**Background**

Secondary schools teach solar energy with a small panel that pupils point by hand. They want a desktop kit that pupils build themselves and that then keeps the panel facing the brightest light, on two axes. One kit serves a group of two to four pupils.

**Goals**

- Follow the light through 180° of bearing, and from panel level to panel upright (90°).
- Face the light within 10°, both in sunlight and under a lamp.
- Follow a lamp carried round it at 20°/s.
- Run for 4 hours without sun or mains, and recharge from its own panel or from the school's adapter.
- Go together with hand tools and glue. Pupils do no soldering or drilling.
- Let a worn drive be replaced without breaking a glued joint.

**Constraints**

- 3,000 kits a year.
- Height at most 260 mm in any position. Moving parts stay within a circle of 200 mm. The standing part, leads included, fits a tray of 210 × 120 mm.
- Mass at most 360 g, ready to run.
- It must stand without clamps in every position.
- The panel is given: 12 V, 1.92 W, 126 × 105 × 2.5 mm, 57 g, with two solder pads 8 mm apart at the middle of its back.
- The controller is given: Uno R3 format, 68.6 × 53.3 mm, with that format's four holes, 5 V regulator (1 A) and pin sockets.
- The adapter is given: 12 V, 1 A, with a 5.5 × 2.1 mm barrel plug.
- Use is on a dry desk or sheltered windowsill, at 10 to 35 °C, without wind.
- The maker is a small workshop for laser-cut kits that also populates circuit boards. It has no moulding tools and does no metalwork.

The designer's answer:

**What has to move**

The panel weighs 57 g and must reach any direction in half the sky. A lamp has to be followed too, so a clock with sun tables is out; the kit must sense light.

I compare two axis layouts. Two crossed horizontal axes would make both drives lift weight, and the first would carry the second drive as well. With a vertical pan axis below a horizontal tilt axis, the pan drive lifts no weight. I take pan and tilt, with the axes intersecting.

For the drives, a small geared stepper would need a reference switch on each axis. A 9 g hobby servo has its own position sensor and 180° of travel, exactly what pan needs. It gives 0.15 N m at stall, and I allow 0.05 N m lasting.

Tilt load: the panel's centre is 19.5 mm from the axis, so 0.057 × 9.81 × 0.0195 = 0.011 N m. About 10 g of light sensor at 75 mm adds 0.007, and some 12 g of carrier at 23 mm adds 0.003. Even if all three peaked together, that is 0.021 N m, under half the lasting torque.

Pan load: if about 0.12 kg rubs at 25 mm radius with friction of 0.3, it takes 0.12 × 9.81 × 0.3 × 0.025 = 0.009 N m. The leads' stiffness adds to both and must be measured.

**Sheet, and how it joins**

Without moulds or metalwork, the structure is laser-cut sheet with tabs and slots. It comes to about 110 cm³. In acrylic that is some 130 g, against about 65 g in plywood, and would take the kit from 323 g to near 390 g, over the limit. So all fourteen wooden shapes are 3 mm plywood. Slots are 0.25 mm larger than their tabs, which takes glue and a sheet 8 % over size. Tab corners have 0.4 mm chamfers so that pupils can start them.

**A tower on a plastic bush**

The pan servo hangs under a deck, on 18 mm pillars above the base plate. Its case reaches 0.4 mm below the plate's top face, so the plate has a 55 mm square opening there, which also gives access to the nuts. The deck is turned 45°; unturned, its pillars would stand in that opening.

The servo's output runs in a plain bush with 0.1 mm of play over 4 mm, so it binds at about 1.4° of lean. A tall tower should not rest on that. Four half-round gliders stand on the deck 23.5 mm from the axis, 0.25 mm under the turntable; they are cut to each lot's sheet thickness to keep that gap. The tower lands on them at 0.6 to 0.8°, depending on whether it leans over a glider or between two.

The horn lies flush in a cut-out of the turntable, which keeps the tower low. Its screws end in two plywood pads glued on top, between the lower rails. Two uprights, two lower rails and one upper rail make a frame 62 mm wide over the uprights, with the tilt axis 136 mm above the desk.

**A head that slides on**

The tilt servo sits in a window of one upright, its shaft pointing out, and drives a cheek outside that upright. The other cheek lies inside its own upright and turns on a 4 mm nylon sleeve clamped by an M2 screw. I could put both cheeks outside, but then sleeve and spline would face opposite ways, and a glued head could not go over both. As drawn they point the same way, so the head slides on sideways and one screw holds it.

The drive upright's top is an arc of 12 mm radius. The carrier's underside passes 13 mm from the axis, so 1 mm remains. The drive upright also has a spare 2.2 mm hole.

**A shadow that steers**

Four photoresistors at the panel's corners would see nearly equal light when the panel is a few degrees off. Under a cross-shaped shade, a small error puts one pair in shadow. The vanes stand 14 mm above the sensors' faces. The nearest sensor edge is 1.2 mm from one vane and 1.95 mm from the other, so shadow arrives at 5° and 8°.

The shade sits above the panel's upper edge, 3 mm clear of it. The wide vane's tabs pass through the carrier and on into the sensor board, so vane and sensors share one location.

**Two watts in, seven watts at worst**

Both servos stalled draw 1.4 A at 5 V. The panel gives 0.16 A at 12 V and the controller's regulator 1 A, so neither can feed them. Two 14500 cells in series buffer the energy, and a shield on the controller carries a separate 5 V, 2 A converter for the servos. A charger takes the panel or the adapter and gives 8.4 V at up to 0.25 A. The battery board cuts the load at 6.5 V and restores it at 7.2 V. These three boards and the sensor board are etched FR4, which the workshop populates and solders. Converter, charging and cut-off circuits, fuse and switch aren't in the model yet and need places.

Side by side, controller, battery and charger take 112 mm and the deck 78 mm: 190 mm before any gaps, foot screws or leads. I put the battery under the controller instead. Pillars of 22 mm leave 3.7 mm above the cells, which stand 2.2 mm proud of their holder, and the plate is 180 × 95 mm. The price is that the controller must be unscrewed to change cells.

With 180° of pan, leads can simply flex, so there is no slip ring. Four three-wire leads arch from the shield to the sensors with a loop of slack behind the panel. Twist ties on the carrier keep their pull off the sensor board, and that of the panel's pair off its solder pads. Before packing, the workshop solders on the panel's pair and opens the screw holes in the servos' ears and horns to 2.1 mm.

**Building it, and getting back in**

Pupils screw pillars to the base, fit battery and charger, then the deck with its gliders and servo, then controller and shield. The pan servo is plugged in before the turntable goes on, so its angle is known. The frame is glued to the turntable, and the tilt servo is plugged in. The head is glued on the bench and slid on, the panel is taped to it, and the leads are tied.

The upper rail lies straight above the pan screw. That screw therefore has a hexagon socket, and an angled 1.5 mm key reaches it under the rail. One screw frees the head and one the tower; each servo then comes out with two screws and nuts.

**Against the brief**

- Travel 180° and 90°: the servos give both, but it is to be tested with the leads in place, as the tilt servo's lead touches the carrier at level. Firmware alone limits tilt, and there are no stops besides those inside the servos.
- Within 10°: shadow starts at 5° and 8°, but with both axes off only at 9.3°, which leaves only 0.7° for the shadow to grow until the sensors can tell it. The vanes must be taller. To be tested under a lamp, with gear play.
- Lamp at 20°/s: to be tested. The servo does 500°/s unloaded; the firmware's step rate decides.
- 4 hours: 7.4 V × 0.5 Ah / 0.8 W = 4.6 h on paper; to be tested, as the cut-off leaves some charge unused. Controller and sensors alone can draw 0.1 A × 7.4 V = 0.74 W in full sun; the draw under a lamp, servos included, must be measured.
- Recharging from panel or adapter: the charger has an input for each; to be tested at 35 °C. Charging pauses when a cell passes 41 to 45 °C, which can happen on a sunny sill; how far the cells warm there must be worked out.
- Hand tools and glue, no soldering or drilling by pupils: met, since the workshop does both before packing.
- Drives replaceable: met, with spare servos whose holes are opened the same way.
- Height: met, 136 + 94 = 230 mm of 260 at the worst tilt, near 67°.
- Moving circle: met, 178 mm of 200; the leads' arch back over the base counts with the standing part.
- Tray: met, about 185 × 105 mm of 210 × 120 with no adapter or USB lead plugged in; the leads arch some 10 mm behind the plate.
- Mass: met at 323 g of 360, to be confirmed on a scale.
- Standing: met. The pan axis is 40 mm or more inside the lines of the outer feet, and the head's centre of mass stays within about 22 mm of that axis.
- Given panel, controller and adapter: all three fit, but the controller is to be tested on a low pack, as its input is rated from 7 V and the load is cut only at 6.5 V. The cut-off must rise to 7 V, and the restoring voltage with it, or the shield's converter feed the controller.
- 3,000 a year: not shown; the workshop's hours per kit are to be worked out.

Weak spots still open: only gear friction holds the head when power is off, and must be measured against 0.021 N m. The cells are not balanced, though each has its own protection; the battery board must balance them. The battery board's switch stops the servos, but not a controller that is fed by USB. The tilt servo's lead rises to 12.5 + 0.55 = 13.05 mm above the tilt axis, and the level carrier's underside is at 13 mm, so the lead's bend must be drawn lower, and tried in a build.

design.py (build123d, millimetres) builds the pieces and their assembly, and ends with product, the parts list, where each made piece names the folder of its shop programs. Its other words: bodies: what moves as one, the first standing still; joins: how the copies of a body hold; joints: a tree, each at 0 in the pose drawn; cables: drawn only; order: each copy with the way it comes from, and how far; show: about six seconds of the product at work; yearly: how many are made in a year; spec: the ratings, loads, sizes and flows of such a product; drives: what moves each axis; tools: tool points with their payload. Part 1 of 2:

FILE: design.py
"""Desktop dual-axis solar tracker: a laser-cut plywood kit with two 9 g servos."""

import math

from build123d import *


PAN_POSE = -32  # the tower, from the base's long axis
TILT_POSE = 35  # the panel, from level
PAN_TRAVEL = 180  # all that the servo has
TILT_TRAVEL = 90  # level to upright, limited by the program

# Plywood
PLY = 3
PLAY = 0.25  # of a tab in its slot: takes a sheet 8 % over size, and the glue
LEAD_IN = 0.4  # chamfer on the corners of a tab
M3_HOLE = 3.2
M2_HOLE = 2.2
TAPE = 1  # double-sided foam tape
PCB = 1.6

# Nylon pillars and their screws
PILLAR_AF = 5.5
PILLAR_THREAD = 6  # deep, from each end
FOOT_H = 8
DECK_PILLAR_H = 18
BOARD_PILLAR_H = 22
M3_SCREW_L = 6
SMALL_HEAD_D = 4.5  # of the controller's screws: its pin socket ends 2.3 from one hole
M2_SCREW_L = 10
M2_NUT_H = 1.6

# Base
BASE_L = 180
BASE_W = 95
BASE_R = 3
FOOT_INSET = 4
OPENING = 55
PAN_X = 45.5
BASE_TOP = FOOT_H + PLY
FEET = [(0, 0)] + [(i * (BASE_L / 2 - FOOT_INSET), j * (BASE_W / 2 - FOOT_INSET)) for i in (-1, 1) for j in (-1, 1)]

# 9 g micro servo; z = 0 is the underside of its ears, and its long end lies at -x
SERVO_L = 22.8
SERVO_W = 12.2
SERVO_EARS = 32.3
SERVO_EAR_T = 2.5
SERVO_PITCH = 27.8
SERVO_HOLE = 2.1  # opened for M2
SERVO_UP = 6.8
SERVO_DOWN = 15.9
SERVO_AXIS = 6.1  # from the short end
SERVO_CORNER = 2.5  # chamfer beside the motor
SERVO_COVER = 4.5  # height of the bottom cover
SERVO_COLLAR_D = 11.6
SERVO_COLLAR_H = 4
SERVO_GEAR_D = 5.6
SERVO_GEAR_AT = 6.6
SERVO_LEAD_Z = 4 - SERVO_DOWN
SERVO_PLAY = 0.5  # in its window
SPLINE_D = 4.8
SPLINE_H = 3
SPLINE_BORE = 4  # deep, M2
SPLINE_TEETH = 21
SERVO_MID = SERVO_AXIS - SERVO_L / 2
SERVO_HOLES = [SERVO_MID - SERVO_PITCH / 2, SERVO_MID + SERVO_PITCH / 2]
SPLINE_TOP = SERVO_UP + SERVO_COLLAR_H + SPLINE_H

# Double-arm horn, and the plywood pads that its pointed screws end in
HORN_REACH = 18
HORN_TIP_D = 4.2
HORN_T = 1.5
HORN_HUB_D = 7.2
HORN_H = 3.7
HORN_WEB = 1.2
HORN_HOLE_PITCH = 2.5
HORN_SCREW_AT = 13.7
HORN_SCREW_L = 7
HORN_PILOT = 1.5
CENTRE_SCREW_L = 4  # hexagon socket: a 1.5 key turns it under the upper rail, so that the glued tower lifts off its servo
HORN_TOP = SPLINE_TOP + HORN_WEB
HORN_PAD = (36, 12)
HORN_PAD_R = 3
DRIVER_HOLE = 4.5  # passes an M2 screw's head and its driver

# Deck and turntable
DECK = 56
DECK_R = 2
DECK_PITCH = 49
DECK_TURN = 45
DECK_Z = BASE_TOP + DECK_PILLAR_H
DECK_HOLE_R = DECK_PITCH / math.sqrt(2)
DECK_PILLARS = [(PAN_X + DECK_HOLE_R * i, DECK_HOLE_R * j) for i, j in ((1, 0), (0, 1), (-1, 0), (0, -1))]
PAN_SERVO_Z = DECK_Z - SERVO_EAR_T
DISC_D = 51
DISC_TOP = PAN_SERVO_Z + HORN_TOP  # the horn lies flush in the disc
GLIDER_AT = 23.5  # from the pan axis to the middle of its thickness
GLIDER_D = 11.5
GLIDER_TAB = 6
GLIDER_GAP = 0.25  # running play: the turntable lands at 0.6 to 0.8 degrees of lean, before the servo's bush binds at 1.4
GLIDER_H = DISC_TOP - PLY - GLIDER_GAP - (DECK_Z + PLY)  # follows PLY, which is set to each lot of sheet

# Frame
FRAME_W = 62
UPRIGHT_W = 20
RAIL_H = 15
RAIL_L = 68
RAIL_R = 2.5
RAIL_TAB = 8
RAIL_FOOT = 24  # the tab that stands in the turntable
UPPER_RAIL_Z = 103
AXIS_Z = 136
HEAD_R = 12  # of the drive upright, about the tilt axis
SPARE_HOLE_Z = 111  # in the drive upright, half behind the upper rail
SLEEVE_D = 4  # nylon spacer on the idle upright's screw; like the spline it points to +y, so the head slides onto both at once
SLEEVE_L = 4
PIVOT_PLAY = 1  # between the idle cheek and its upright
UPRIGHT_Y = (FRAME_W - PLY) / 2
RAIL_X = (UPRIGHT_W - PLY) / 2
TILT_SERVO_Y = FRAME_W / 2 - PLY - SERVO_EAR_T

# Head; x runs down the slope from the tilt axis, z toward the sun
CHEEK_L = 44
CHEEK_H = 13  # from the axis to the carrier
CHEEK_SIDE = 4  # below the axis at its ends
CHEEK_DROP = 9  # below the axis in the middle
CHEEK_R = 3
CHEEK_TAB = 10
CHEEK_TAB_PITCH = 26
DRIVE_CHEEK_Y = TILT_SERVO_Y + HORN_TOP + PLY / 2
IDLE_CHEEK_Y = PLY + PIVOT_PLAY - UPRIGHT_Y  # inside its upright
CARRIER_L = 50
CARRIER_W = 100
CARRIER_R = 4
NECK_W = 38
NECK_END = -87
NECK_R = 1
WIRE_WINDOW = (16, 14)  # behind the panel's pads
WIRE_WINDOW_Y = -2.5
CARRIER_TOP = CHEEK_H + PLY
CROSS_X = -74.5
VANE_H = 22
VANE_R = 3
WIDE_VANE_L = 36
NARROW_VANE_L = 24
VANE_TAB = 3
VANE_TAB_L = 2 * PLY  # through the carrier and on through the sensor board
VANE_TAB_PITCH = 27
EYE_WINDOW = (6.5, 7.5)
EYE_WINDOW_Y = 6.25

# Solar panel, 12 V 1.92 W
PANEL_L = 105
PANEL_W = 126
PANEL_T = 2.5
PANEL_X = -7
PANEL_Z = CARRIER_TOP + TAPE
CELL_COLUMNS = 12
CELL_PITCH = 9.8
CELL_GAP = 0.8
CELL_L = 50.5
CELL_ROW_GAP = 2
CELL_T = 0.3
BUS_BAR = 3
FINGERS = 4  # on each cell
FINGER_W = 0.25
PANEL_PAD_D = 5
PANEL_PAD_T = 0.4
PANEL_PAD_PITCH = 8
PANEL_TAPE = (40, 16)
PANEL_TAPE_PITCH = 64

# Headers, 2.54 mm pitch with 0.64 mm square pins
PITCH = 2.54
PIN = 0.64
PIN_GRIP = 0.03  # of a bar or a contact on its pin
PIN_OUT = 6
PIN_TAIL = 3
PIN_HOLE = 1
SOCKET_H = 8.5
SOCKET_DEEP = 6.5
PLUG_H = 14
PLUG_LIP = 1
CRIMP = 1.7  # a plug's contact, square
CRIMP_DEEP = 4  # from the plug's back to the wire's end
CLIPPED = PCB + 0.8  # soldered leads, cut shorter than the tape is thick

# Controller, Uno R3 format; x runs from the USB end
UNO_AT = (-88, 31)
UNO_Z = BASE_TOP + BOARD_PILLAR_H
UNO_OUTLINE = [(0, 0), (66, 0), (66, 2.5), (68.6, 5.1), (68.6, 37.9), (66, 40.4), (66, 51.8), (64.5, 53.3), (0, 53.3)]
UNO_HOLES = [(13.97, 2.54), (15.24, 50.8), (66.04, 7.62), (66.04, 35.56)]
UNO_ROWS = [(10, 30.23, 50.8), (8, 54.61, 50.8), (8, 36.83, 2.54), (6, 57.15, 2.54)]  # pins, middle
UNO_JACK = (-2, 7.6)  # its mouth
UNO_USB = (-6.3, 38.1)  # its mouth
UNO_RESET = (6.3, 49)
UNO_ICSP = (64.9, 27.94)
BOARD_PILLARS = [(UNO_AT[0] + y, UNO_AT[1] - x) for x, y in UNO_HOLES]

# Shield, in the controller's coordinates; connectors as (rows, pins, x, y, angle)
SHIELD_OUTLINE = [(12, -3.5), (66, -3.5), (66, 2.5), (68, 4.5), (68, 35), (66, 37), (66, 54), (12, 54)]
SHIELD_Z = UNO_Z + PCB + SOCKET_H + PITCH
SHIELD_HEADERS = {
    "digital": (3, 14, 34.29, 30.48, 0),
    "analogue": (3, 6, 34.29, 20.32, 0),
    "i2c": (2, 4, 58.42, 29.21, 90),
    "spi": (1, 5, 64.77, 17.78, 90),
    "serial": (1, 4, 59.69, -1.27, 0),
    "power": (1, 6, 39.37, -1.27, 0),
}
SHIELD_SOCKETS = {
    "high": (1, 10, 30.23, 45.72, 0),
    "low": (1, 8, 54.61, 45.72, 0),
    "radio": (1, 6, 60.96, 15.24, 90),
    "display": (1, 4, 59.69, 41.91, 0),
}
SHIELD_TERMINAL = (17.5, 6.5, -90)  # x, y, angle
PAN_COLUMN = 5  # digital line D5
TILT_COLUMN = 4  # digital line D4

# Barrel socket and plug, 5.5 x 2.1
JACK_W = 9
JACK_H = 11
JACK_L = 14.5
JACK_FRONT = 13.7
JACK_BLOCK = 3.5
JACK_AXIS = 6.5
JACK_MOUTH = 6.4
JACK_DEEP = 9.5
JACK_SLOT = (3, 1)
JACK_SLOTS = [(0, 0, 0), (0, -6, 0), (4.7, -3, 90)]  # centre pin, sleeve, switch
BARREL_D = 5.5
BARREL_PIN = 2.1
BARREL_GRIP_D = 9
BARREL_ELBOW = 15  # from the socket's mouth to the tail's axis
BARREL_TAIL = 23

# Screw terminal with 5 mm pitch, and 3296W trimmer
TERMINAL_PITCH = 5
TERMINAL_FRONT = 4
TERMINAL_BACK = 3.6
TERMINAL_H = 10
TERMINAL_CAGE = (3.8, 4.8, 5.2)
TERMINAL_FLOOR = 1.2
TERMINAL_HOLE = 1.3
TERMINAL_WIRE_Z = 3.6
TRIMMER = (9.5, 4.8, 10)
TRIMMER_SCREW = (3.5, 1.1)
TRIMMER_HOLE = 0.8

# Charger; parts as (x, y, angle) from its middle
CHARGER_AT = (-17.5, -4)
CHARGER = (26, 52)
CHARGER_Z = BASE_TOP + TAPE
CHARGER_TAPE = (16, 20)
CHARGER_TAPE_AT = (-3, 5)
SPACER_D = 4.5  # under its screw
CHARGER_HOLES = [(10.5, -23.5), (-10.5, 23.5)]
CHARGER_JACK = (2.8, -13, 0)
CHARGER_TERMINALS = {"panel": (-7.5, -18, 0), "pack": (1, 20, 180)}
CHARGER_TRIMMERS = {"panel": (7, -8, 0), "pack": (9.8, 12, 90)}
CHARGER_SCREW = Vector(CHARGER_AT) + Vector(CHARGER_HOLES[0])

# Battery module for two 14500 cells; they are charged in place, and come out once the controller is unscrewed
BATTERY_AT = (-57, 7)
BATTERY = (32.5, 78)
BATTERY_Z = BASE_TOP + TAPE
BATTERY_TAPE = (20, 30)
BATTERY_TAPE_Y = -9
BATTERY_TERMINALS = {"charge": (10, 33, 180), "load": (-2, 33, 180)}  # their screws lie clear of the USB socket above
HOLDER = (31.5, 59, 13.5)
HOLDER_Y = -9
HOLDER_WALL = 1.2
HOLDER_NOTCH = (28, 7)  # for the fingers
HOLDER_LIP = 0.4
HOLDER_PIN_HOLE = 1.2
HOLDER_FLOOR_HOLE = 3.3  # under the middle of each cell; the board's thermistor stands in one
RIVET_D = 2.6
CONTACT_T = 0.4
CONTACT_NUB = 0.6
CELL_D = 14.5
CELL_H = 52  # 14500 with its protection circuit
CELL_BUTTON = (5.5, 1)
CELL_SPACING = 14.8
CELL_Z = HOLDER_WALL + CELL_D / 2
HOLDER_INSIDE = HOLDER[1] / 2 - HOLDER_WALL
HOLDER_PINS = [(i * CELL_SPACING / 2, j * (HOLDER_INSIDE - CONTACT_T / 2)) for j in (1, -1) for i in (-1, 1)]  # plus, minus, and two of the bridge

# Sensor board, one for all four eyes; x runs down the slope from the cross, and the headers face away from the sun
SENSOR = (36, 34.5)
SENSOR_X = 6  # its middle
SENSOR_PITCH = 10.5  # up and down the slope
SENSOR_HEADER_Y = 9
PEG_HOLE = 4.5  # on the corners of the wide vane's tabs, which set the eyes to the shade
SENSOR_TAPE = (9, 6.5)  # a pad outside each header, so that a plug is pulled between them
SENSOR_TAPE_PITCH = (14, 27.5)
SENSOR_STRIP = (11, 34)  # tape across the lower end
SENSOR_STRIP_X = 18
PEG_HOLES = [(0, j * VANE_TAB_PITCH / 2) for j in (-1, 1)]
CHANNELS = [(i * SENSOR_PITCH / 2, j * SENSOR_HEADER_Y, 90 + 90 * j) for j in (1, -1) for i in (-1, 1)]  # headers; one pair is turned round
EYE_INSET = 3.4  # from its header: a vane's shadow reaches it 5 to 8 degrees off the sun
EYE_D = 5.1
EYE_FLATS = 4.3
EYE_T = 2
EYE_LEG_PITCH = 3.4
EYE_LEG_D = 0.5
EYE_HOLE = 0.8
EYE_RISE = 10  # of its head's back over the board

# Wires
SIGNAL_WIRE = 1.2
SERVO_WIRE = 1.1
POWER_WIRE = 1.5
BUNDLE_D = 6.5

# Twist ties through the carrier, as (x, y, angle): they keep the leads' pull off the sensor board and the panel's pads
SENSOR_TIE = (-37, 0, 90)
PANEL_TIE = (PANEL_X, -13.5, 0)
TIE_SPAN = 5
TIE_HOLE = 2.2
TIE_W = 1.6
TIE_T = 0.5

UP = (Align.CENTER, Align.CENTER, Align.MIN)
DOWN = (Align.CENTER, Align.CENTER, Align.MAX)
ON_EDGE = (Align.CENTER, Align.MIN)


def spot(x, y, angle=0, z=0):
    return Location((x, y, z), (0, 0, angle))


# ---------------------------------------------------------------- plywood


def tab(width, length=PLY):
    """A tab that points to +y."""
    with BuildSketch() as outline:
        Rectangle(width, length, align=ON_EDGE)
        chamfer(outline.vertices().group_by(Axis.Y)[-1], LEAD_IN)
    return outline.sketch


def servo_window():
    """Window and screw holes of a 9 g servo, about its output."""
    with BuildSketch() as window:
        with Locations((SERVO_MID, 0)):
            Rectangle(SERVO_L + SERVO_PLAY, SERVO_W + SERVO_PLAY)
        with Locations(*[(x, 0) for x in SERVO_HOLES]):
            Circle(M2_HOLE / 2)
    return window.sketch


def horn_outline(play=0):
    """Hub and two tapered arms along x."""
    tip, tip_r, hub_r = HORN_REACH - HORN_TIP_D / 2, (HORN_TIP_D + play) / 2, (HORN_HUB_D + play) / 2
    with BuildSketch() as outline:
        Polygon((-tip, -tip_r), (0, 0.5 - hub_r), (tip, -tip_r), (tip, tip_r), (0, hub_r - 0.5), (-tip, tip_r), align=None)
        Circle(hub_r)
        with PolarLocations(tip, 2):
            Circle(tip_r)
    return outline.sketch


def make_horn_pad():
    with BuildPart() as pad:
        with BuildSketch():
            RectangleRounded(*HORN_PAD, HORN_PAD_R)
        extrude(amount=PLY)
        Hole(DRIVER_HOLE / 2)
        with PolarLocations(HORN_SCREW_AT, 2):
            Hole(HORN_PILOT / 2)
    return pad.part


def make_base_plate():
    with BuildPart() as plate:
        with BuildSketch():
            RectangleRounded(BASE_L, BASE_W, BASE_R)
            with Locations((PAN_X, 0)):
                Rectangle(OPENING, OPENING, mode=Mode.SUBTRACT)
        extrude(amount=PLY)
        with Locations(*FEET, *DECK_PILLARS, *BOARD_PILLARS):
            Hole(M3_HOLE / 2)
        with Locations(CHARGER_SCREW):
            Hole(M2_HOLE / 2)
    return plate.part


def make_deck():
    with BuildPart() as deck:
        with BuildSketch():
            RectangleRounded(DECK, DECK, DECK_R)
            with PolarLocations(GLIDER_AT, 4):
                Rectangle(PLY + PLAY, GLIDER_TAB + PLAY, mode=Mode.SUBTRACT)
            add(servo_window(), rotation=180 - DECK_TURN, mode=Mode.SUBTRACT)
        extrude(amount=PLY)
        with GridLocations(DECK_PITCH, DECK_PITCH, 2, 2):
            Hole(M3_HOLE / 2)
    return deck.part


def make_glider():
    with BuildPart() as glider:
        with BuildSketch():
            with Locations((0, GLIDER_H - GLIDER_D / 2)):
                Circle(GLIDER_D / 2)
            Rectangle(2 * GLIDER_D, GLIDER_D, align=ON_EDGE, mode=Mode.INTERSECT)
            add(tab(GLIDER_TAB), rotation=180)
        extrude(amount=PLY)
    return glider.part


def make_turntable():
    with BuildPart() as disc:
        with BuildSketch():
            Circle(DISC_D / 2)
            with GridLocations(2 * RAIL_X, 0, 2, 1):
                Rectangle(PLY + PLAY, RAIL_FOOT + PLAY, mode=Mode.SUBTRACT)
            add(horn_outline(PLAY), rotation=90, mode=Mode.SUBTRACT)  # centres and keys the disc
        extrude(amount=PLY)
    return disc.part


def make_lower_rail():
    with BuildPart() as rail:
        with BuildSketch():
            RectangleRounded(RAIL_L, RAIL_H, RAIL_R, align=ON_EDGE)
            add(tab(RAIL_FOOT), rotation=180)
            with Locations((-UPRIGHT_Y, RAIL_H / 2), (UPRIGHT_Y, RAIL_H / 2)):
                Rectangle(PLY + PLAY, RAIL_TAB + PLAY, mode=Mode.SUBTRACT)
        extrude(amount=PLY)
    return rail.part


def make_upper_rail():
    between = FRAME_W - 2 * PLY
    with BuildPart() as rail:
        with BuildSketch():
            Rectangle(between, RAIL_H)
            with PolarLocations(between / 2, 2):
                add(tab(RAIL_TAB), rotation=-90)
        extrude(amount=PLY)
    return rail.part


def upright_outline(head_radius):
    """From the turntable at y = 0 to an arc about the tilt axis; the lower rails lie flush in its notches."""
    axis, shoulder = AXIS_Z - DISC_TOP, UPRIGHT_W / 2 - PLY
    with BuildSketch() as outline:
        Rectangle(UPRIGHT_W, axis + math.sqrt(head_radius**2 - (UPRIGHT_W / 2) ** 2), align=ON_EDGE)
        with Locations((0, axis)):
            Circle(head_radius)
        Rectangle(UPRIGHT_W, axis + head_radius, align=ON_EDGE, mode=Mode.INTERSECT)
        with GridLocations(2 * RAIL_X, 0, 2, 1):
            Rectangle(PLY, RAIL_H + PLAY, align=ON_EDGE, mode=Mode.SUBTRACT)
        with Locations(spot(shoulder, RAIL_H / 2, -90), spot(-shoulder, RAIL_H / 2, 90)):
            add(tab(RAIL_TAB))
        with Locations((0, UPPER_RAIL_Z - DISC_TOP)):
            Rectangle(PLY + PLAY, RAIL_TAB + PLAY, mode=Mode.SUBTRACT)
    return outline.sketch


def make_drive_upright():
    with BuildPart() as upright:
        with BuildSketch():
            add(upright_outline(HEAD_R))
            with Locations((0, AXIS_Z - DISC_TOP)):
                add(servo_window(), rotation=90, mode=Mode.SUBTRACT)
        extrude(amount=PLY)
        with Locations((0, SPARE_HOLE_Z - DISC_TOP)):
            Hole(M2_HOLE / 2)
    return upright.part


def make_idle_upright():
    with BuildPart() as upright:
        extrude(upright_outline(UPRIGHT_W / 2), amount=PLY)
        with Locations((0, AXIS_Z - DISC_TOP)):
            Hole(M2_HOLE / 2)  # a screw and nut clamp the idle axle's sleeve here
    return upright.part


def cheek_outline():
    """About the tilt axis, with two tabs for the carrier."""
    end = CHEEK_L / 2
    with BuildSketch() as outline:
        with BuildLine():
            Polyline((-end, -CHEEK_SIDE), (-end, CHEEK_H), (end, CHEEK_H), (end, -CHEEK_SIDE))
            ThreePointArc((end, -CHEEK_SIDE), (0, -CHEEK_DROP), (-end, -CHEEK_SIDE))
        make_face()
        fillet(outline.vertices().group_by(Axis.Y)[0], CHEEK_R)
        with Locations((-CHEEK_TAB_PITCH / 2, CHEEK_H), (CHEEK_TAB_PITCH / 2, CHEEK_H)):
            add(tab(CHEEK_TAB))
    return outline.sketch


def make_drive_cheek():
    with BuildPart() as cheek:
        extrude(cheek_outline(), amount=PLY, dir=(0, 0, 1))
        with Locations((0, 0), (0, SERVO_HOLES[1])):  # to the centre screw and, with the panel level, the servo's upper screw
            Hole(DRIVER_HOLE / 2)
        with GridLocations(2 * HORN_SCREW_AT, 0, 2, 1):
            Hole(HORN_PILOT / 2)
    return cheek.part


def make_idle_cheek():
    with BuildPart() as cheek:
        extrude(cheek_outline(), amount=PLY, dir=(0, 0, 1))
        Hole((SLEEVE_D + PLAY) / 2)  # runs on the sleeve, and passes its screw's head
    return cheek.part


def make_carrier():
    with BuildPart() as carrier:
        with BuildSketch() as outline:
            RectangleRounded(CARRIER_L, CARRIER_W, CARRIER_R)
            with Locations((NECK_END / 2, 0)):
                RectangleRounded(-NECK_END, NECK_W, NECK_R)
            fillet([v for v in outline.vertices() if abs(v.X + CARRIER_L / 2) < 0.01 and abs(v.Y) < NECK_W], CARRIER_R)
            with Locations((0, DRIVE_CHEEK_Y), (0, IDLE_CHEEK_Y)), GridLocations(CHEEK_TAB_PITCH, 0, 2, 1):
                Rectangle(CHEEK_TAB + PLAY, PLY + PLAY, mode=Mode.SUBTRACT)
            with Locations((PANEL_X, WIRE_WINDOW_Y)):
                RectangleRounded(*WIRE_WINDOW, CARRIER_R, mode=Mode.SUBTRACT)
            with Locations(spot(*SENSOR_TIE), spot(*PANEL_TIE)), GridLocations(TIE_SPAN, 0, 2, 1):
                Circle(TIE_HOLE / 2, mode=Mode.SUBTRACT)
            with Locations((CROSS_X, 0)):
                with GridLocations(0, VANE_TAB_PITCH, 1, 2):
                    Rectangle(PLY + PLAY, VANE_TAB + PLAY, mode=Mode.SUBTRACT)
                with GridLocations(SENSOR_PITCH, 2 * EYE_WINDOW_Y, 2, 2):
                    Rectangle(*EYE_WINDOW, mode=Mode.SUBTRACT)
        extrude(amount=PLY)
    return carrier.part


def vane_outline(length):
    with BuildSketch() as outline:
        Rectangle(length, VANE_H, align=ON_EDGE)
        fillet(outline.vertices().group_by(Axis.Y)[-1], VANE_R)
    return outline.sketch


def make_wide_vane():
    with BuildPart() as vane:
        with BuildSketch():
            add(vane_outline(WIDE_VANE_L))
            Rectangle(PLY + PLAY, VANE_H / 2, align=ON_EDGE, mode=Mode.SUBTRACT)  # laps over the narrow vane and holds it down
            with GridLocations(VANE_TAB_PITCH, 0, 2, 1):
                add(tab(VANE_TAB, VANE_TAB_L), rotation=180)
        extrude(amount=PLY)
    return vane.part


def make_narrow_vane():
    with BuildPart() as vane:
        with BuildSketch():
            add(vane_outline(NARROW_VANE_L))
            with Locations((0, VANE_H / 2)):
                Rectangle(PLY + PLAY, VANE_H / 2, align=ON_EDGE, mode=Mode.SUBTRACT)
        extrude(amount=PLY)
    return vane.part


# ---------------------------------------------------------------- circuit boards, bare


def pin_grid(rows, count):
    """The pins of a connector about its middle, row by row from -y."""
    return [((n - (count - 1) / 2) * PITCH, (r - (rows - 1) / 2) * PITCH) for r in range(rows) for n in range(count)]


def make_shield_board():
    connectors = [*SHIELD_HEADERS.values(), *SHIELD_SOCKETS.values(), *[(1, n, x, y, 0) for n, x, y in UNO_ROWS]]
    with BuildPart() as board:
        with BuildSketch() as outline:
            Polygon(*SHIELD_OUTLINE, align=None)
            fillet(outline.vertices(), 1)
            for rows, count, *place in connectors:
                with Locations(spot(*place)), Locations(*pin_grid(rows, count)):
                    Circle(PIN_HOLE / 2, mode=Mode.SUBTRACT)
            with Locations(spot(*SHIELD_TERMINAL)), GridLocations(TERMINAL_PITCH, 0, 2, 1):
                Circle(TERMINAL_HOLE / 2, mode=Mode.SUBTRACT)
        extrude(amount=PCB)
    return board.part


def make_charger_board():
    with BuildPart() as board:
        with BuildSketch():
            RectangleRounded(*CHARGER, 1)
            with Locations(*CHARGER_HOLES):
                Circle(M2_HOLE / 2, mode=Mode.SUBTRACT)
            with Locations(spot(*CHARGER_JACK)), Locations(*[spot(*place) for place in JACK_SLOTS]):
                SlotOverall(*JACK_SLOT, mode=Mode.SUBTRACT)
            with Locations(*[spot(*place) for place in CHARGER_TERMINALS.values()]), GridLocations(TERMINAL_PITCH, 0, 2, 1):
                Circle(TERMINAL_HOLE / 2, mode=Mode.SUBTRACT)
            with Locations(*[spot(*place) for place in CHARGER_TRIMMERS.values()]), Locations(*pin_grid(1, 3)):
                Circle(TRIMMER_HOLE / 2, mode=Mode.SUBTRACT)
        extrude(amount=PCB)
    return board.part


def make_battery_board():
    with BuildPart() as board:
        with BuildSketch():
            RectangleRounded(*BATTERY, 1)
            with Locations((0, HOLDER_Y)), Locations(*HOLDER_PINS):
                Circle(HOLDER_PIN_HOLE / 2, mode=Mode.SUBTRACT)
            with Locations(*[spot(*place) for place in BATTERY_TERMINALS.values()]), GridLocations(TERMINAL_PITCH, 0, 2, 1):
                Circle(TERMINAL_HOLE / 2, mode=Mode.SUBTRACT)
        extrude(amount=PCB)
    return board.part


def make_sensor_board():
    with BuildPart() as board:
        with BuildSketch():
            with Locations((SENSOR_X, 0)):
                RectangleRounded(*SENSOR, 1)
            with Locations(*PEG_HOLES):
                Circle(PEG_HOLE / 2, mode=Mode.SUBTRACT)
            with Locations(*[spot(*place) for place in CHANNELS]):
                with Locations(*pin_grid(1, 3)):
                    Circle(PIN_HOLE / 2, mode=Mode.SUBTRACT)
                with Locations((0, EYE_INSET)), GridLocations(EYE_LEG_PITCH, 0, 2, 1):
                    Circle(EYE_HOLE / 2, mode=Mode.SUBTRACT)
        extrude(amount=PCB)
    return board.part


# ---------------------------------------------------------------- bought: fasteners


def make_pan_screw(d, length, head_d, head_h, point=0):
    """Pan head with a cross recess; point: the length of a tapping screw's tip."""
    with BuildPart() as screw:
        Cylinder(head_d / 2, head_h, align=UP)
        fillet(screw.edges().sort_by(Axis.Z)[-1], 0.55 * head_h)
        with Locations((0, 0, head_h)), PolarLocations(0, 2, angular_range=180):
            Box(0.5 * head_d, 0.13 * head_d, 0.6 * head_h, align=DOWN, mode=Mode.SUBTRACT)
        Cylinder(d / 2, length - point, align=DOWN)
        if point:
            with Locations((0, 0, -length)):
                Cone(0.2, d / 2, point, align=UP)
        else:
            chamfer(screw.faces().sort_by(Axis.Z)[0].edges(), 0.12 * d)
    return screw.part


def make_socket_screw(d, length, head_d, key):
    with BuildPart() as screw:
        Cylinder(head_d / 2, d, align=UP)
        chamfer(screw.edges().sort_by(Axis.Z)[-1], 0.08 * d)
        with BuildSketch(Plane.XY.offset(d)):
            RegularPolygon(key / 2, 6, major_radius=False)
        extrude(amount=-d / 2, mode=Mode.SUBTRACT)
        Cylinder(d / 2, length, align=DOWN)
        chamfer(screw.faces().sort_by(Axis.Z)[0].edges(), 0.12 * d)
    return screw.part


def make_nut():
    with BuildPart() as nut:
        with BuildSketch():
            RegularPolygon(2, 6, major_radius=False, rotation=30)
        extrude(amount=M2_NUT_H)
        Hole(1)
    return nut.part


def make_spacer(d, length):
    with BuildPart() as spacer:
        Cylinder(d / 2, length, align=UP)
        Hole(M2_HOLE / 2)
    return spacer.part


def make_pillar(length):
    with BuildPart() as pillar:
        with BuildSketch():
            RegularPolygon(PILLAR_AF / 2, 6, major_radius=False)
        extrude(amount=length)
        Cylinder(1.5, PILLAR_THREAD, align=UP, mode=Mode.SUBTRACT)
        with Locations((0, 0, length)):
            Cylinder(1.5, PILLAR_THREAD, align=DOWN, mode=Mode.SUBTRACT)
    return pillar.part


def make_tape(size):
    with BuildPart() as tape:
        Box(*size, TAPE, align=UP)
    return tape.part


def make_wire_tie():
    with BuildPart() as tie:
        with Locations((0, 0, -0.7), (0, 0, 0.7)):
            Torus(BUNDLE_D / 2 + 0.8, 0.8)
    return tie.part


def make_carrier_tie(depth):
    """Round the carrier, whose back is at z = 0, and wires of that depth."""
    with BuildPart() as tie:
        with BuildSketch(Plane.XZ):
            with Locations((0, (PLY - depth) / 2)):
                RectangleRounded(TIE_SPAN + TIE_T, PLY + depth + 2 * TIE_T, 2 * TIE_T)
                RectangleRounded(TIE_SPAN - TIE_T, PLY + depth, TIE_T, mode=Mode.SUBTRACT)
        extrude(amount=TIE_W / 2, both=True)
    return tie.part


# ---------------------------------------------------------------- bought: servo


def make_servo_case():
    with BuildPart() as case:
        with BuildSketch(Plane.XY.offset(-SERVO_DOWN)) as plan:
            with Locations((SERVO_MID, 0)):
                Rectangle(SERVO_L, SERVO_W)
            chamfer(plan.vertices().group_by(Axis.X)[0], SERVO_CORNER)
            fillet(plan.vertices().group_by(Axis.X)[-1], 0.6)
        extrude(amount=SERVO_DOWN)
        chamfer(case.faces().sort_by(Axis.Z)[0].edges(), 0.4)
        with BuildSketch(Plane.XY.offset(SERVO_COVER - SERVO_DOWN)):  # seam of the bottom cover
            add(offset(plan.sketch_local, 1, mode=Mode.PRIVATE))
            add(offset(plan.sketch_local, -0.25, mode=Mode.PRIVATE), mode=Mode.SUBTRACT)
        extrude(amount=0.25, mode=Mode.SUBTRACT)
        with BuildSketch():
            with Locations((SERVO_MID, 0)):
                RectangleRounded(SERVO_L, SERVO_W, 0.6)
        extrude(amount=SERVO_UP)
        with BuildSketch():
            with Locations((SERVO_MID, 0)):
                RectangleRounded(SERVO_EARS, SERVO_W, 1)
            with Locations(*[(x, 0) for x in SERVO_HOLES]):
                Circle(SERVO_HOLE / 2, mode=Mode.SUBTRACT)
        extrude(amount=SERVO_EAR_T)
        with BuildSketch(Plane.XY.offset(SERVO_UP)):  # covers of the output gear and of the gear pin
            Circle(SERVO_COLLAR_D / 2)
            with Locations((-SERVO_GEAR_AT, 0)):
                Circle(SERVO_GEAR_D / 2)
        extrude(amount=SERVO_COLLAR_H)
        with Locations((0, 0, SERVO_UP + SERVO_COLLAR_H)):
            Hole(SPLINE_D / 2 + 0.05, SERVO_COLLAR_H)  # the output's plain bush
        with Locations((SERVO_AXIS, 0, SERVO_LEAD_Z)):
            Box(3, 3 * SERVO_WIRE + 0.6, SERVO_WIRE + 0.6, mode=Mode.SUBTRACT)  # where the lead comes out
    return case.part


def spline_outline():
    with BuildSketch() as outline:
        Circle(SPLINE_D / 2)
        with PolarLocations(SPLINE_D / 2, SPLINE_TEETH):
            Rectangle(0.35, 0.35, rotation=45, mode=Mode.SUBTRACT)
    return outline.sketch


def make_servo_output():
    with BuildPart() as output:
        with Locations((0, 0, SERVO_UP)):
            Cylinder(SPLINE_D / 2, SERVO_COLLAR_H, align=UP)
        with BuildSketch(Plane.XY.offset(SPLINE_TOP)):
            add(spline_outline())
        extrude(amount=-SPLINE_H)
        with Locations((0, 0, SPLINE_TOP)):
            Hole(1, SPLINE_BORE)
    return output.part


def make_servo_horn():
    """In the servo's coordinates, its arms along x; one hole in each arm is opened for a screw."""
    with BuildPart() as horn:
        with BuildSketch(Plane.XY.offset(HORN_TOP)):
            add(horn_outline())
            with PolarLocations(HORN_SCREW_AT - HORN_HOLE_PITCH / 2, 2), GridLocations(HORN_HOLE_PITCH, 0, 4, 1):
                Circle(0.5, mode=Mode.SUBTRACT)
            with PolarLocations(HORN_SCREW_AT, 2):
                Circle(SERVO_HOLE / 2, mode=Mode.SUBTRACT)
        extrude(amount=-HORN_T)
        with Locations((0, 0, HORN_TOP)):
            Cylinder(HORN_HUB_D / 2, HORN_H, align=DOWN)
            Hole(M2_HOLE / 2)
        with BuildSketch(Plane.XY.offset(SPLINE_TOP)):
            add(spline_outline())
        extrude(amount=-SPLINE_H, mode=Mode.SUBTRACT)
    return horn.part


# ---------------------------------------------------------------- bought: panel and sensors

CELL_HALF = (CELL_L - BUS_BAR) / 2
CELL_HALVES = [(i * (CELL_L + CELL_ROW_GAP) / 2 + j * (CELL_HALF + BUS_BAR) / 2, 0, PANEL_T) for i in (-1, 1) for j in (-1, 1)]


def make_panel_fingers():
    with BuildPart() as fingers:
        with Locations(*CELL_HALVES), GridLocations(0, CELL_PITCH, 1, CELL_COLUMNS), GridLocations(0, (CELL_PITCH - CELL_GAP) / FINGERS, 1, FINGERS):
            Box(CELL_HALF - 1, FINGER_W, CELL_T / 2, align=DOWN)
    return fingers.part


def make_panel_cells():
    with BuildPart() as cells:
        with Locations(*CELL_HALVES), GridLocations(0, CELL_PITCH, 1, CELL_COLUMNS):
            Box(CELL_HALF, CELL_PITCH - CELL_GAP, CELL_T, align=DOWN)
        add(make_panel_fingers(), mode=Mode.SUBTRACT)
    return cells.part


def make_panel_pads():
    with BuildPart() as pads:
        with GridLocations(PANEL_PAD_PITCH, 0, 2, 1):
            Cylinder(PANEL_PAD_D / 2, PANEL_PAD_T, align=DOWN)
    return pads.part


def make_solar_panel():
    with BuildPart() as panel:
        with BuildSketch():
            RectangleRounded(PANEL_L, PANEL_W, 1)
        extrude(amount=PANEL_T)
        fillet(panel.faces().sort_by(Axis.Z)[-1].edges(), 0.6)  # the poured resin's edge
        with Locations(*CELL_HALVES), GridLocations(0, CELL_PITCH, 1, CELL_COLUMNS):
            Box(CELL_HALF, CELL_PITCH - CELL_GAP, CELL_T, align=DOWN, mode=Mode.SUBTRACT)
    return panel.part


def eye_outline():
    with BuildSketch() as outline:
        Circle(EYE_D / 2)
        Rectangle(EYE_FLATS, EYE_D, mode=Mode.INTERSECT)
    return outline.sketch


def make_photoresistor():
    """The ceramic head; z = 0 is the face of its board."""
    with BuildPart() as eye:
        with BuildSketch(Plane.XY.offset(EYE_RISE)):
            add(eye_outline())
        extrude(amount=EYE_T / 2)
    return eye.part


def make_photoresistor_face():
    with BuildPart() as face:
        with BuildSketch(Plane.XY.offset(EYE_RISE + EYE_T / 2)):
            add(eye_outline())
        extrude(amount=EYE_T / 2)
        fillet(face.faces().sort_by(Axis.Z)[-1].edges(), 0.4)
    return face.part


def make_photoresistor_leg():
    with BuildPart() as leg:
        with Locations((0, 0, -CLIPPED)):
            Cylinder(EYE_LEG_D / 2, EYE_RISE + CLIPPED, align=UP)
    return leg.part


# ---------------------------------------------------------------- bought: connectors; z = 0 is the face of the board


def make_header_pin():
    with BuildPart() as pin:
        with Locations((0, 0, -PIN_TAIL)):
            Box(PIN, PIN, PIN_TAIL + PITCH + PIN_OUT, align=UP)
    return pin.part


def make_header_bar(rows, count):
    with BuildPart() as bar:
        with BuildSketch():
            Rectangle(count * PITCH, rows * PITCH)
            with GridLocations(PITCH, rows * PITCH, count + 1, 2):  # where the strip snaps
                Rectangle(PITCH / 4, PITCH / 4, rotation=45, mode=Mode.SUBTRACT)
            with Locations(*pin_grid(rows, count)):
                Rectangle(PIN - PIN_GRIP, PIN - PIN_GRIP, mode=Mode.SUBTRACT)
        extrude(amount=PITCH)
    return bar.part


def make_socket(count):
    with BuildPart() as socket:
        Box(count * PITCH, PITCH, SOCKET_H, align=UP)
        with Locations(*pin_grid(1, count)):
            Box(PIN, PIN, CLIPPED, align=DOWN)
            with Locations((0, 0, SOCKET_H)):
                Box(PIN_HOLE, PIN_HOLE, SOCKET_DEEP, align=DOWN, mode=Mode.SUBTRACT)
    return socket.part


def make_lead_plug():
    """Three-way crimp housing; z = 0 is its mouth."""
    with BuildPart() as plug:
        Box(3 * PITCH, PITCH - 0.04, PLUG_H, align=UP)
        with Locations(*pin_grid(1, 3)):
            Box(PIN_HOLE, PIN_HOLE, PLUG_LIP, align=UP, mode=Mode.SUBTRACT)
            with Locations((0, 0, PLUG_LIP)):
                Box(CRIMP - PIN_GRIP, CRIMP - PIN_GRIP, PLUG_H, align=UP, mode=Mode.SUBTRACT)
            with Locations((0, PITCH / 2, PLUG_H / 3)):
                Box(1.2, PITCH / 2, 3, mode=Mode.SUBTRACT)  # window of the contact's latch
    return plug.part


def make_plug_contact():
    """Grips the pin at its foot, and is crimped on the wire at its head."""
    with BuildPart() as contact:
        with Locations((0, 0, PLUG_LIP)):
            Box(CRIMP, CRIMP, PLUG_H - 2 * PLUG_LIP, align=UP)
        Box(PIN - PIN_GRIP, PIN - PIN_GRIP, SOCKET_DEEP, align=UP, mode=Mode.SUBTRACT)
        with Locations((0, 0, PLUG_H)):
            Cylinder(SIGNAL_WIRE / 2, CRIMP_DEEP, align=DOWN, mode=Mode.SUBTRACT)
    return contact.part


def make_terminal_housing():
    """The wires enter from -y."""
    shoulder = TERMINAL_FLOOR + TERMINAL_CAGE[2]
    with BuildPart() as housing:
        with BuildSketch(Plane.YZ):
            Polygon((-TERMINAL_FRONT, 0), (TERMINAL_BACK, 0), (TERMINAL_BACK, shoulder), (TERMINAL_BACK - 0.8, TERMINAL_H), (1.4 - TERMINAL_FRONT, TERMINAL_H), (-TERMINAL_FRONT, shoulder + 0.6), align=None)
        extrude(amount=TERMINAL_PITCH, both=True)
        with GridLocations(TERMINAL_PITCH, 0, 2, 1):
            with Locations((0, 0, TERMINAL_FLOOR), (0, -TERMINAL_FRONT, TERMINAL_FLOOR)):
                Box(*TERMINAL_CAGE, align=UP, mode=Mode.SUBTRACT)
            with Locations((0, 0, shoulder)):
                Cylinder(1.9, TERMINAL_H, align=UP, mode=Mode.SUBTRACT)
            Cylinder(0.5, TERMINAL_FLOOR, align=UP, mode=Mode.SUBTRACT)
    return housing.part


def make_terminal_clamp():
    shoulder = TERMINAL_FLOOR + TERMINAL_CAGE[2]
    with BuildPart() as clamp:
        with Locations((0, 0, TERMINAL_FLOOR)):
            Box(*TERMINAL_CAGE, align=UP)
            Cylinder(0.5, TERMINAL_FLOOR + CLIPPED, align=DOWN)
        with Locations((0, -1, TERMINAL_WIRE_Z)):
            Box(2.4, TERMINAL_CAGE[1], 3.2, mode=Mode.SUBTRACT)
        with Locations((0, 0, shoulder)):
            Cylinder(1.8, 2.6, align=UP)
        with Locations((0, 0, shoulder + 2.6)):
            Box(4, 0.6, 1.6, mode=Mode.SUBTRACT)
    return clamp.part


def make_trimmer():
    with BuildPart() as trimmer:
        Box(*TRIMMER, align=UP)
        Box(TRIMMER[0] - 1.5, TRIMMER[1], 0.4, align=UP, mode=Mode.SUBTRACT)
        with Locations(*pin_grid(1, 3)):
            Cylinder(0.25, 0.4, align=UP)
            Cylinder(0.25, CLIPPED, align=DOWN)
    return trimmer.part


def make_trimmer_screw():
    with BuildPart() as screw:
        with Locations((*TRIMMER_SCREW, TRIMMER[2])):
            Cylinder(1.1, 1.5, align=UP)
            with Locations((0, 0, 1.5)):
                Box(3, 0.5, 1.4, mode=Mode.SUBTRACT)
    return screw.part


def make_jack_body():
    """The centre pin's terminal is at the origin, and the plug enters from -y."""
    with BuildPart() as body:
        with BuildSketch(Plane.XZ.offset(JACK_FRONT)):
            Rectangle(JACK_W, JACK_H, align=ON_EDGE)
        extrude(amount=-JACK_BLOCK)
        with BuildSketch(Plane.XZ.offset(JACK_FRONT)):
            Rectangle(JACK_W, JACK_AXIS, align=ON_EDGE)
            with Locations((0, JACK_AXIS)):
                Circle(JACK_W / 2 - 0.4)
        extrude(amount=-JACK_L)
        with BuildSketch(Plane.XZ.offset(JACK_FRONT)):
            with Locations((0, JACK_AXIS)):
                Circle(JACK_MOUTH / 2)
        extrude(amount=-JACK_DEEP, mode=Mode.SUBTRACT)
    return body.part


def make_jack_contacts():
    with BuildPart() as contacts:
        with BuildSketch(Plane.XZ.offset(JACK_FRONT - JACK_DEEP)):
            with Locations((0, JACK_AXIS)):
                Circle(1)
        extrude(amount=JACK_DEEP - 1)
        fillet(contacts.edges().group_by(Axis.Y)[0], 0.6)
        with Locations(*[spot(*place) for place in JACK_SLOTS]):
            Box(2.4, 0.7, CLIPPED, align=DOWN)
        with Locations(spot(*JACK_SLOTS[-1])):
            Box(2.4, 0.4, JACK_AXIS - 1, align=UP)
    return contacts.part


def make_barrel_plug():
    """Angled plug; z = 0 is the socket's mouth, and the lead leaves along +x."""
    with BuildPart() as plug:
        Cylinder(BARREL_D / 2, JACK_DEEP, align=DOWN)
        Cylinder(BARREL_PIN / 2, JACK_DEEP, align=DOWN, mode=Mode.SUBTRACT)
        Cylinder(BARREL_GRIP_D / 2, BARREL_ELBOW + BARREL_GRIP_D / 2, align=UP)
        fillet(plug.edges().sort_by(Axis.Z)[-1], 2)
        with Locations(Location((0, 0, BARREL_ELBOW), (0, 90, 0))):
            Cone(BARREL_GRIP_D / 2 - 0.8, 2.2, BARREL_TAIL, align=UP)
            with Locations(*[(0, 0, BARREL_TAIL - 2.5 * k) for k in range(1, 5)]):  # ribs of the strain relief
                Cylinder(3.2, 1.3)
            with Locations((0, 0, BARREL_TAIL)):
                Hole(POWER_WIRE + 0.2, 3)
    return plug.part


# ---------------------------------------------------------------- bought: controller; z = 0 is its underside


def make_controller():
    with BuildPart() as board:
        with BuildSketch():
            Polygon(*UNO_OUTLINE, align=None)
        extrude(amount=PCB)
        with Locations(*UNO_HOLES):
            Hole(M3_HOLE / 2)
    return board.part


def make_controller_sockets():
    """The black parts: pin sockets, barrel socket, chips and the programming header's bar."""
    with BuildPart() as parts:
        with Locations((0, 0, PCB)):
            for count, x, y in UNO_ROWS:
                with Locations((x, y)):
                    Box(count * PITCH, PITCH, SOCKET_H, align=UP)
                    with Locations((0, 0, SOCKET_H)), Locations(*pin_grid(1, count)):
                        Box(PIN - PIN_GRIP, PIN - PIN_GRIP, SOCKET_DEEP, align=DOWN, mode=Mode.SUBTRACT)
            with Locations(UNO_JACK):
                Box(13, JACK_W, JACK_H - 0.3, align=(Align.MIN, Align.CENTER, Align.MIN))
                with Locations(Location((0, 0, JACK_AXIS), (0, 90, 0))):
                    Cylinder((BARREL_D - PIN_GRIP) / 2, JACK_DEEP, align=UP, mode=Mode.SUBTRACT)
                    Cylinder(BARREL_PIN / 2, JACK_DEEP, align=UP)
            with Locations((47, 19)):
                Box(7, 7, 1.2, align=UP)  # processor
            with Locations((22, 37)):
                Box(4, 10, 1.6, align=UP)  # USB bridge
            with Locations((8, 18)):
                Box(3.5, 6.5, 1.7, align=UP)  # 5 V regulator
            with Locations(UNO_ICSP):
                Box(2 * PITCH, 3 * PITCH, PITCH, align=UP)
    return parts.part


def make_controller_metal():
    """The bright parts: USB socket, crystals, capacitors, reset switch and programming pins."""
    with BuildPart() as parts:
        with Locations((0, 0, PCB)):
            with Locations(UNO_USB):
                Box(16.2, 12, JACK_H - 0.1, align=(Align.MIN, Align.CENTER, Align.MIN))
                with Locations((0, 0, JACK_H / 2)):
                    Box(18, 8.5, 7.8, mode=Mode.SUBTRACT)  # USB type B
            with Locations((57, 28), (19, 24)):
                Box(4.5, 11, 3.5, align=UP)
            with Locations((22, 10), (29, 10)):
                Cylinder(3.15, 5.5, align=UP)
            with Locations(UNO_RESET):
                Box(6, 6, 2.5, align=UP)
                with Locations((0, 0, 2.5)):
                    Cylinder(1.7, 1, align=DOWN, mode=Mode.SUBTRACT)
            with Locations(spot(*UNO_ICSP, 90, PITCH)), Locations(*pin_grid(2, 3)):
                Box(PIN, PIN, PIN_OUT, align=UP)
    return parts.part


def make_controller_button():
    with BuildPart() as button:
        with Locations((*UNO_RESET, PCB + 1.5)):
            Cylinder(1.7, 2.2, align=UP)
    return button.part


# ---------------------------------------------------------------- bought: holder and cells


def make_cell_holder():
    wide, long, high = HOLDER
    with BuildPart() as tray:
        with BuildSketch(Plane.XZ) as end:
            Rectangle(wide, high, align=ON_EDGE)
            fillet(end.vertices().group_by(Axis.Y)[-1], 2)
        extrude(amount=long / 2, both=True)
        with BuildSketch(Plane.XZ):  # two troughs, whose outer walls close a little over the cells
            with Locations((0, CELL_Z)):
                Rectangle(CELL_SPACING + CELL_D - 2 * HOLDER_LIP, high, align=ON_EDGE)
                Rectangle(CELL_SPACING, CELL_D / 2)
                with GridLocations(CELL_SPACING, 0, 2, 1):
                    Circle(CELL_D / 2 + 0.05)
        extrude(amount=HOLDER_INSIDE, both=True, mode=Mode.SUBTRACT)
        with BuildSketch(Plane.YZ):
            with Locations((0, high)):
                RectangleRounded(HOLDER_NOTCH[0], 2 * HOLDER_NOTCH[1], 2)
        extrude(amount=wide, both=True, mode=Mode.SUBTRACT)
        with Locations(*HOLDER_PINS):
            Box(0.8, CONTACT_T, CELL_Z, align=UP, mode=Mode.SUBTRACT)
        with Locations((0, CONTACT_T / 2 - HOLDER_INSIDE, CELL_Z)):
            Box(CELL_SPACING, CONTACT_T, 8, mode=Mode.SUBTRACT)
        with Locations(Location((0, 0, CELL_Z), (90, 0, 0))), GridLocations(CELL_SPACING, 0, 2, 1):
            Cylinder(RIVET_D / 2, long, mode=Mode.SUBTRACT)
        with GridLocations(CELL_SPACING, 0, 2, 1):
            Hole(HOLDER_FLOOR_HOLE / 2)
    return tray.part


def make_holder_rivets():
    with BuildPart() as rivets:
        for way in (-1, 1):
            with Locations(Location((0, way * HOLDER[1] / 2, CELL_Z), (-90 * way, 0, 0))), GridLocations(CELL_SPACING, 0, 2, 1):
                Cylinder(2, 0.4, align=UP)
                Cylinder(RIVET_D / 2, HOLDER_WALL, align=DOWN)
                Cylinder(RIVET_D / 2 - 0.3, 2 * HOLDER_WALL, mode=Mode.SUBTRACT)
    return rivets.part


def make_holder_contacts():
    """A nub for each plus pole and a spring, drawn as fitted, for each can; the plate at -y joins the cells in series."""
    fitted = 2 * (HOLDER_INSIDE - CONTACT_T) - CONTACT_NUB - CELL_H
    with BuildPart() as contacts:
        with Locations((0, CONTACT_T / 2 - HOLDER_INSIDE, CELL_Z)):
            Box(CELL_SPACING + 8, CONTACT_T, 8)
        with Locations((0, 0, CELL_Z)):
            with Locations(*HOLDER_PINS[:2]):
                Box(8, CONTACT_T, 8)
            with Locations(*HOLDER_PINS):
                Box(0.8, CONTACT_T, CELL_Z + CLIPPED, align=DOWN)
        for way in (-1, 1):
            with Locations(Location((-way * CELL_SPACING / 2, way * (HOLDER_INSIDE - CONTACT_T), CELL_Z), (90 * way, 0, 0))):
                Cylinder(1.6, CONTACT_NUB, align=UP)
            with Locations(Location((way * CELL_SPACING / 2, way * (HOLDER_INSIDE - CONTACT_T), CELL_Z), (90 * way, 0, 0))):
                Cone(3.8, 2.4, fitted + 0.3, align=UP)
                Cone(3.3, 1.9, fitted + 0.3, align=UP, mode=Mode.SUBTRACT)
    return contacts.part


def make_cell():
    """The can's bottom is at z = 0."""
    with BuildPart() as cell:
        Cylinder(CELL_D / 2, CELL_H - CELL_BUTTON[1], align=UP)
        fillet(cell.edges().filter_by(GeomType.CIRCLE), 0.6)
        Cylinder(CELL_BUTTON[0] / 2, CELL_H, align=UP)
    return cell.part


# ---------------------------------------------------------------- places

FLIP = Rot(180, 0, 0)
ACROSS = Location((0, PLY / 2, 0), (90, 0, 0))  # a sheet on edge, its thickness centred on y = 0
ALONG = Location((-PLY / 2, 0, 0)) * Plane.YZ.location  # the same on x = 0

DECK_PLACE = spot(PAN_X, 0, DECK_TURN, DECK_Z)
PAN_SERVO = spot(PAN_X, 0, 180, PAN_SERVO_Z)
TOWER = spot(PAN_X, 0, PAN_POSE)
PAN_HORN = TOWER * spot(0, 0, 90, PAN_SERVO_Z)
TILT_SERVO = TOWER * Plane((0, TILT_SERVO_Y, AXIS_Z), x_dir=(0, 0, 1), z_dir=(0, 1, 0)).location
HEAD = TOWER * Location((0, 0, AXIS_Z), (0, TILT_POSE, 0))
TILT_HORN = HEAD * Location((0, TILT_SERVO_Y, 0), (-90, 0, 0))
PIVOT = TOWER * Location((0, -FRAME_W / 2, AXIS_Z), (90, 0, 0))
PANEL = HEAD * Location((PANEL_X, 0, PANEL_Z))
SENSOR_PLACE = HEAD * Pos(CROSS_X, 0, CHEEK_H - TAPE) * FLIP
SENSOR_HEADERS = [SENSOR_PLACE * spot(*place, PCB) for place in CHANNELS]
EYES = [SENSOR_PLACE * spot(*place) * spot(0, EYE_INSET, 90) * FLIP for place in CHANNELS]

UNO = spot(*UNO_AT, -90, UNO_Z)
SHIELD = spot(*UNO_AT, -90, SHIELD_Z)
BARREL = UNO * Plane((*UNO_JACK, PCB + JACK_AXIS), x_dir=(0, 1, 0), z_dir=(-1, 0, 0)).location
CHARGER_PLACE = spot(*CHARGER_AT, 0, CHARGER_Z)
BATTERY_PLACE = spot(*BATTERY_AT, 0, BATTERY_Z)
HOLDER_PLACE = BATTERY_PLACE * Pos(0, HOLDER_Y, PCB)

CELLS = [HOLDER_PLACE * Location((-way * CELL_SPACING / 2, way * (HOLDER_INSIDE - CONTACT_T - CONTACT_NUB - CELL_H), CELL_Z), (-90 * way, 0, 0)) for way in (-1, 1)]
TERMINALS = [
    *[CHARGER_PLACE * spot(*place, PCB) for place in CHARGER_TERMINALS.values()],
    *[BATTERY_PLACE * spot(*place, PCB) for place in BATTERY_TERMINALS.values()],
    SHIELD * spot(*SHIELD_TERMINAL, PCB),
]
TRIMMERS = [CHARGER_PLACE * spot(*place, PCB) for place in CHARGER_TRIMMERS.values()]
JACK = CHARGER_PLACE * spot(*CHARGER_JACK, PCB)


def shield_plug(header, column):
    """A plug across the three rows of a shield header: signal, 5 V, ground; columns count from the USB end."""
    rows, count, *place = SHIELD_HEADERS[header]
    return SHIELD * spot(*place, PCB) * spot(pin_grid(1, count)[column][0], 0, 90, PITCH)


SERVO_PLUGS = [shield_plug("digital", -1 - line) for line in (PAN_COLUMN, TILT_COLUMN)]
ANALOGUE_PLUGS = [shield_plug("analogue", line) for line in range(4)]
SENSOR_PLUGS = [place * Pos(0, 0, PITCH) for place in SENSOR_HEADERS]
PLUGS = SERVO_PLUGS + ANALOGUE_PLUGS + SENSOR_PLUGS
CONTACTS = [place * Pos(x, y, 0) for place in PLUGS for x, y in pin_grid(1, 3)]

# Every pin header by its size: those under the shield, those on it, and those of the sensors
HEADERS = {}
for count, x, y in UNO_ROWS:
    HEADERS.setdefault((1, count), []).append(SHIELD * Pos(x, y, 0) * FLIP)
for rows, count, *place in SHIELD_HEADERS.values():
    HEADERS.setdefault((rows, count), []).append(SHIELD * spot(*place, PCB))
HEADERS[1, 3] = SENSOR_HEADERS
BARS = {f"Header {rows}x{count}-{n}": (rows, count, place) for (rows, count), places in HEADERS.items() for n, place in enumerate(places, 1)}
PINS = [(bar, place * Pos(x, y, 0)) for bar, (rows, count, place) in BARS.items() for x, y in pin_grid(rows, count)]
SOCKETS = {count: SHIELD * spot(*place, PCB) for rows, count, *place in SHIELD_SOCKETS.values()}

TIE_AT = (-61, 7, 104)
TIE_WAY = (0.65, 0.25, 0.7)

if __name__ == "__main__":
    m3_screw = make_pan_screw(3, M3_SCREW_L, 5.6, 2.4)
    controller_screw = make_pan_screw(3, M3_SCREW_L, SMALL_HEAD_D, 2)
    m2_screw = make_pan_screw(2, M2_SCREW_L, 4, 1.6)
    centre_screw = make_socket_screw(2, CENTRE_SCREW_L, 3.8, 1.5)
    horn_screw = make_pan_screw(2, HORN_SCREW_L, 3.8, 1.6, point=1.5)
    nut, foot, deck_pillar, board_pillar = make_nut(), make_pillar(FOOT_H), make_pillar(DECK_PILLAR_H), make_pillar(BOARD_PILLAR_H)
    servo_case, servo_output, servo_horn = make_servo_case(), make_servo_output(), make_servo_horn()
    glider, lower_rail, horn_pad, lead_plug = make_glider(), make_lower_rail(), make_horn_pad(), make_lead_plug()
    bars = {size: make_header_bar(*size) for size in HEADERS}
    header_pin, plug_contact, terminal_clamp, eye_leg = make_header_pin(), make_plug_contact(), make_terminal_clamp(), make_photoresistor_leg()

    assembly = Compound(children=[
        Pos(0, 0, FOOT_H) * make_base_plate(),  # Base plate-1
        *[Pos(x, y, 0) * foot for x, y in FEET],  # Foot pillar
        *[Pos(x, y, BASE_TOP) * deck_pillar for x, y in DECK_PILLARS],  # Deck pillar
        *[Pos(x, y, BASE_TOP) * board_pillar for x, y in BOARD_PILLARS],  # Board pillar
        *[Pos(x, y, BASE_TOP) * m3_screw for x, y in FEET],  # Pillar screw
        *[Pos(x, y, FOOT_H) * FLIP * m3_screw for x, y in DECK_PILLARS + BOARD_PILLARS],  # Pillar screw
        *[Pos(x, y, DECK_Z + PLY) * m3_screw for x, y in DECK_PILLARS],  # Pillar screw
        *[Pos(x, y, UNO_Z + PCB) * controller_screw for x, y in BOARD_PILLARS],  # Controller screw
        DECK_PLACE * make_deck(),  # Deck-1
        *[DECK_PLACE * Rot(0, 0, 90 * k) * Pos(GLIDER_AT, 0, PLY) * ALONG * glider for k in range(4)],  # Glider
        *[place * servo_case for place in (PAN_SERVO, TILT_SERVO)],  # Servo case
        *[place * servo_output for place in (PAN_HORN, TILT_HORN)],  # Servo output
        *[place * servo_horn for place in (PAN_HORN, TILT_HORN)],  # Servo horn
        *[place * Pos(0, 0, HORN_TOP) * centre_screw for place in (PAN_HORN, TILT_HORN)],  # Centre screw
        *[place * Pos(i * HORN_SCREW_AT, 0, HORN_TOP - HORN_T) * FLIP * horn_screw for place in (PAN_HORN, TILT_HORN) for i in (-1, 1)],  # Horn screw
        *[place * Pos(0, 0, HORN_TOP + layer * PLY) * horn_pad for place, layer in ((PAN_HORN, 0), (PAN_HORN, 1), (TILT_HORN, 1))],  # Horn pad
        *[place * Pos(x, 0, SERVO_EAR_T + PLY) * m2_screw for place in (PAN_SERVO, TILT_SERVO) for x in SERVO_HOLES],  # Small screw
        *[place * Pos(x, 0, -M2_NUT_H) * nut for place in (PAN_SERVO, TILT_SERVO) for x in SERVO_HOLES],  # Nut
        TOWER * Pos(0, 0, DISC_TOP - PLY) * make_turntable(),  # Turntable-1
        *[TOWER * Pos(i * RAIL_X, 0, DISC_TOP) * ALONG * lower_rail for i in (1, -1)],  # Lower rail
        TOWER * Pos(0, 0, UPPER_RAIL_Z) * ALONG * make_upper_rail(),  # Upper rail-1
        TOWER * Pos(0, UPRIGHT_Y, DISC_TOP) * ACROSS * make_drive_upright(),  # Drive upright-1
        TOWER * Pos(0, -UPRIGHT_Y, DISC_TOP) * ACROSS * make_idle_upright(),  # Idle upright-1
        PIVOT * Pos(0, 0, -PLY) * FLIP * make_spacer(SLEEVE_D, SLEEVE_L),  # Pivot sleeve-1
        PIVOT * Pos(0, 0, -PLY - SLEEVE_L) * FLIP * m2_screw,  # Small screw-5
        PIVOT * nut,  # Nut-5
        HEAD * Pos(0, DRIVE_CHEEK_Y, 0) * ACROSS * make_drive_cheek(),  # Drive cheek-1
        HEAD * Pos(0, IDLE_CHEEK_Y, 0) * ACROSS * make_idle_cheek(),  # Idle cheek-1
        HEAD * Pos(0, 0, CHEEK_H) * make_carrier(),  # Carrier-1
        HEAD * Pos(CROSS_X, 0, CARRIER_TOP) * ALONG * make_wide_vane(),  # Wide vane-1
        HEAD * Pos(CROSS_X, 0, CARRIER_TOP) * ACROSS * make_narrow_vane(),  # Narrow vane-1
        *[HEAD * Pos(0, j * PANEL_TAPE_PITCH / 2, CARRIER_TOP) * make_tape(PANEL_TAPE) for j in (-1, 1)],  # Panel tape
        PANEL * make_solar_panel(),  # Solar panel-1
        PANEL * make_panel_cells(),  # Panel cells-1
        PANEL * make_panel_fingers(),  # Panel fingers-1
        PANEL * make_panel_pads(),  # Panel pads-1
        *[SENSOR_PLACE * Pos(0, 0, -TAPE) * place * make_tape(SENSOR_TAPE) for place in GridLocations(*SENSOR_TAPE_PITCH, 2, 2)],  # Sensor tape
        SENSOR_PLACE * Pos(SENSOR_STRIP_X, 0, -TAPE) * make_tape(SENSOR_STRIP),  # Sensor end tape-1
        SENSOR_PLACE * make_sensor_board(),  # Sensor board-1
        *[place * make_photoresistor() for place in EYES],  # Photoresistor
        *[place * make_photoresistor_face() for place in EYES],  # Photoresistor face
        *[place * Pos(0, j * EYE_LEG_PITCH / 2, 0) * eye_leg for place in EYES for j in (-1, 1)],  # Photoresistor leg
        UNO * make_controller(),  # Controller-1
        UNO * make_controller_sockets(),  # Controller sockets-1
        UNO * make_controller_metal(),  # Controller metal-1
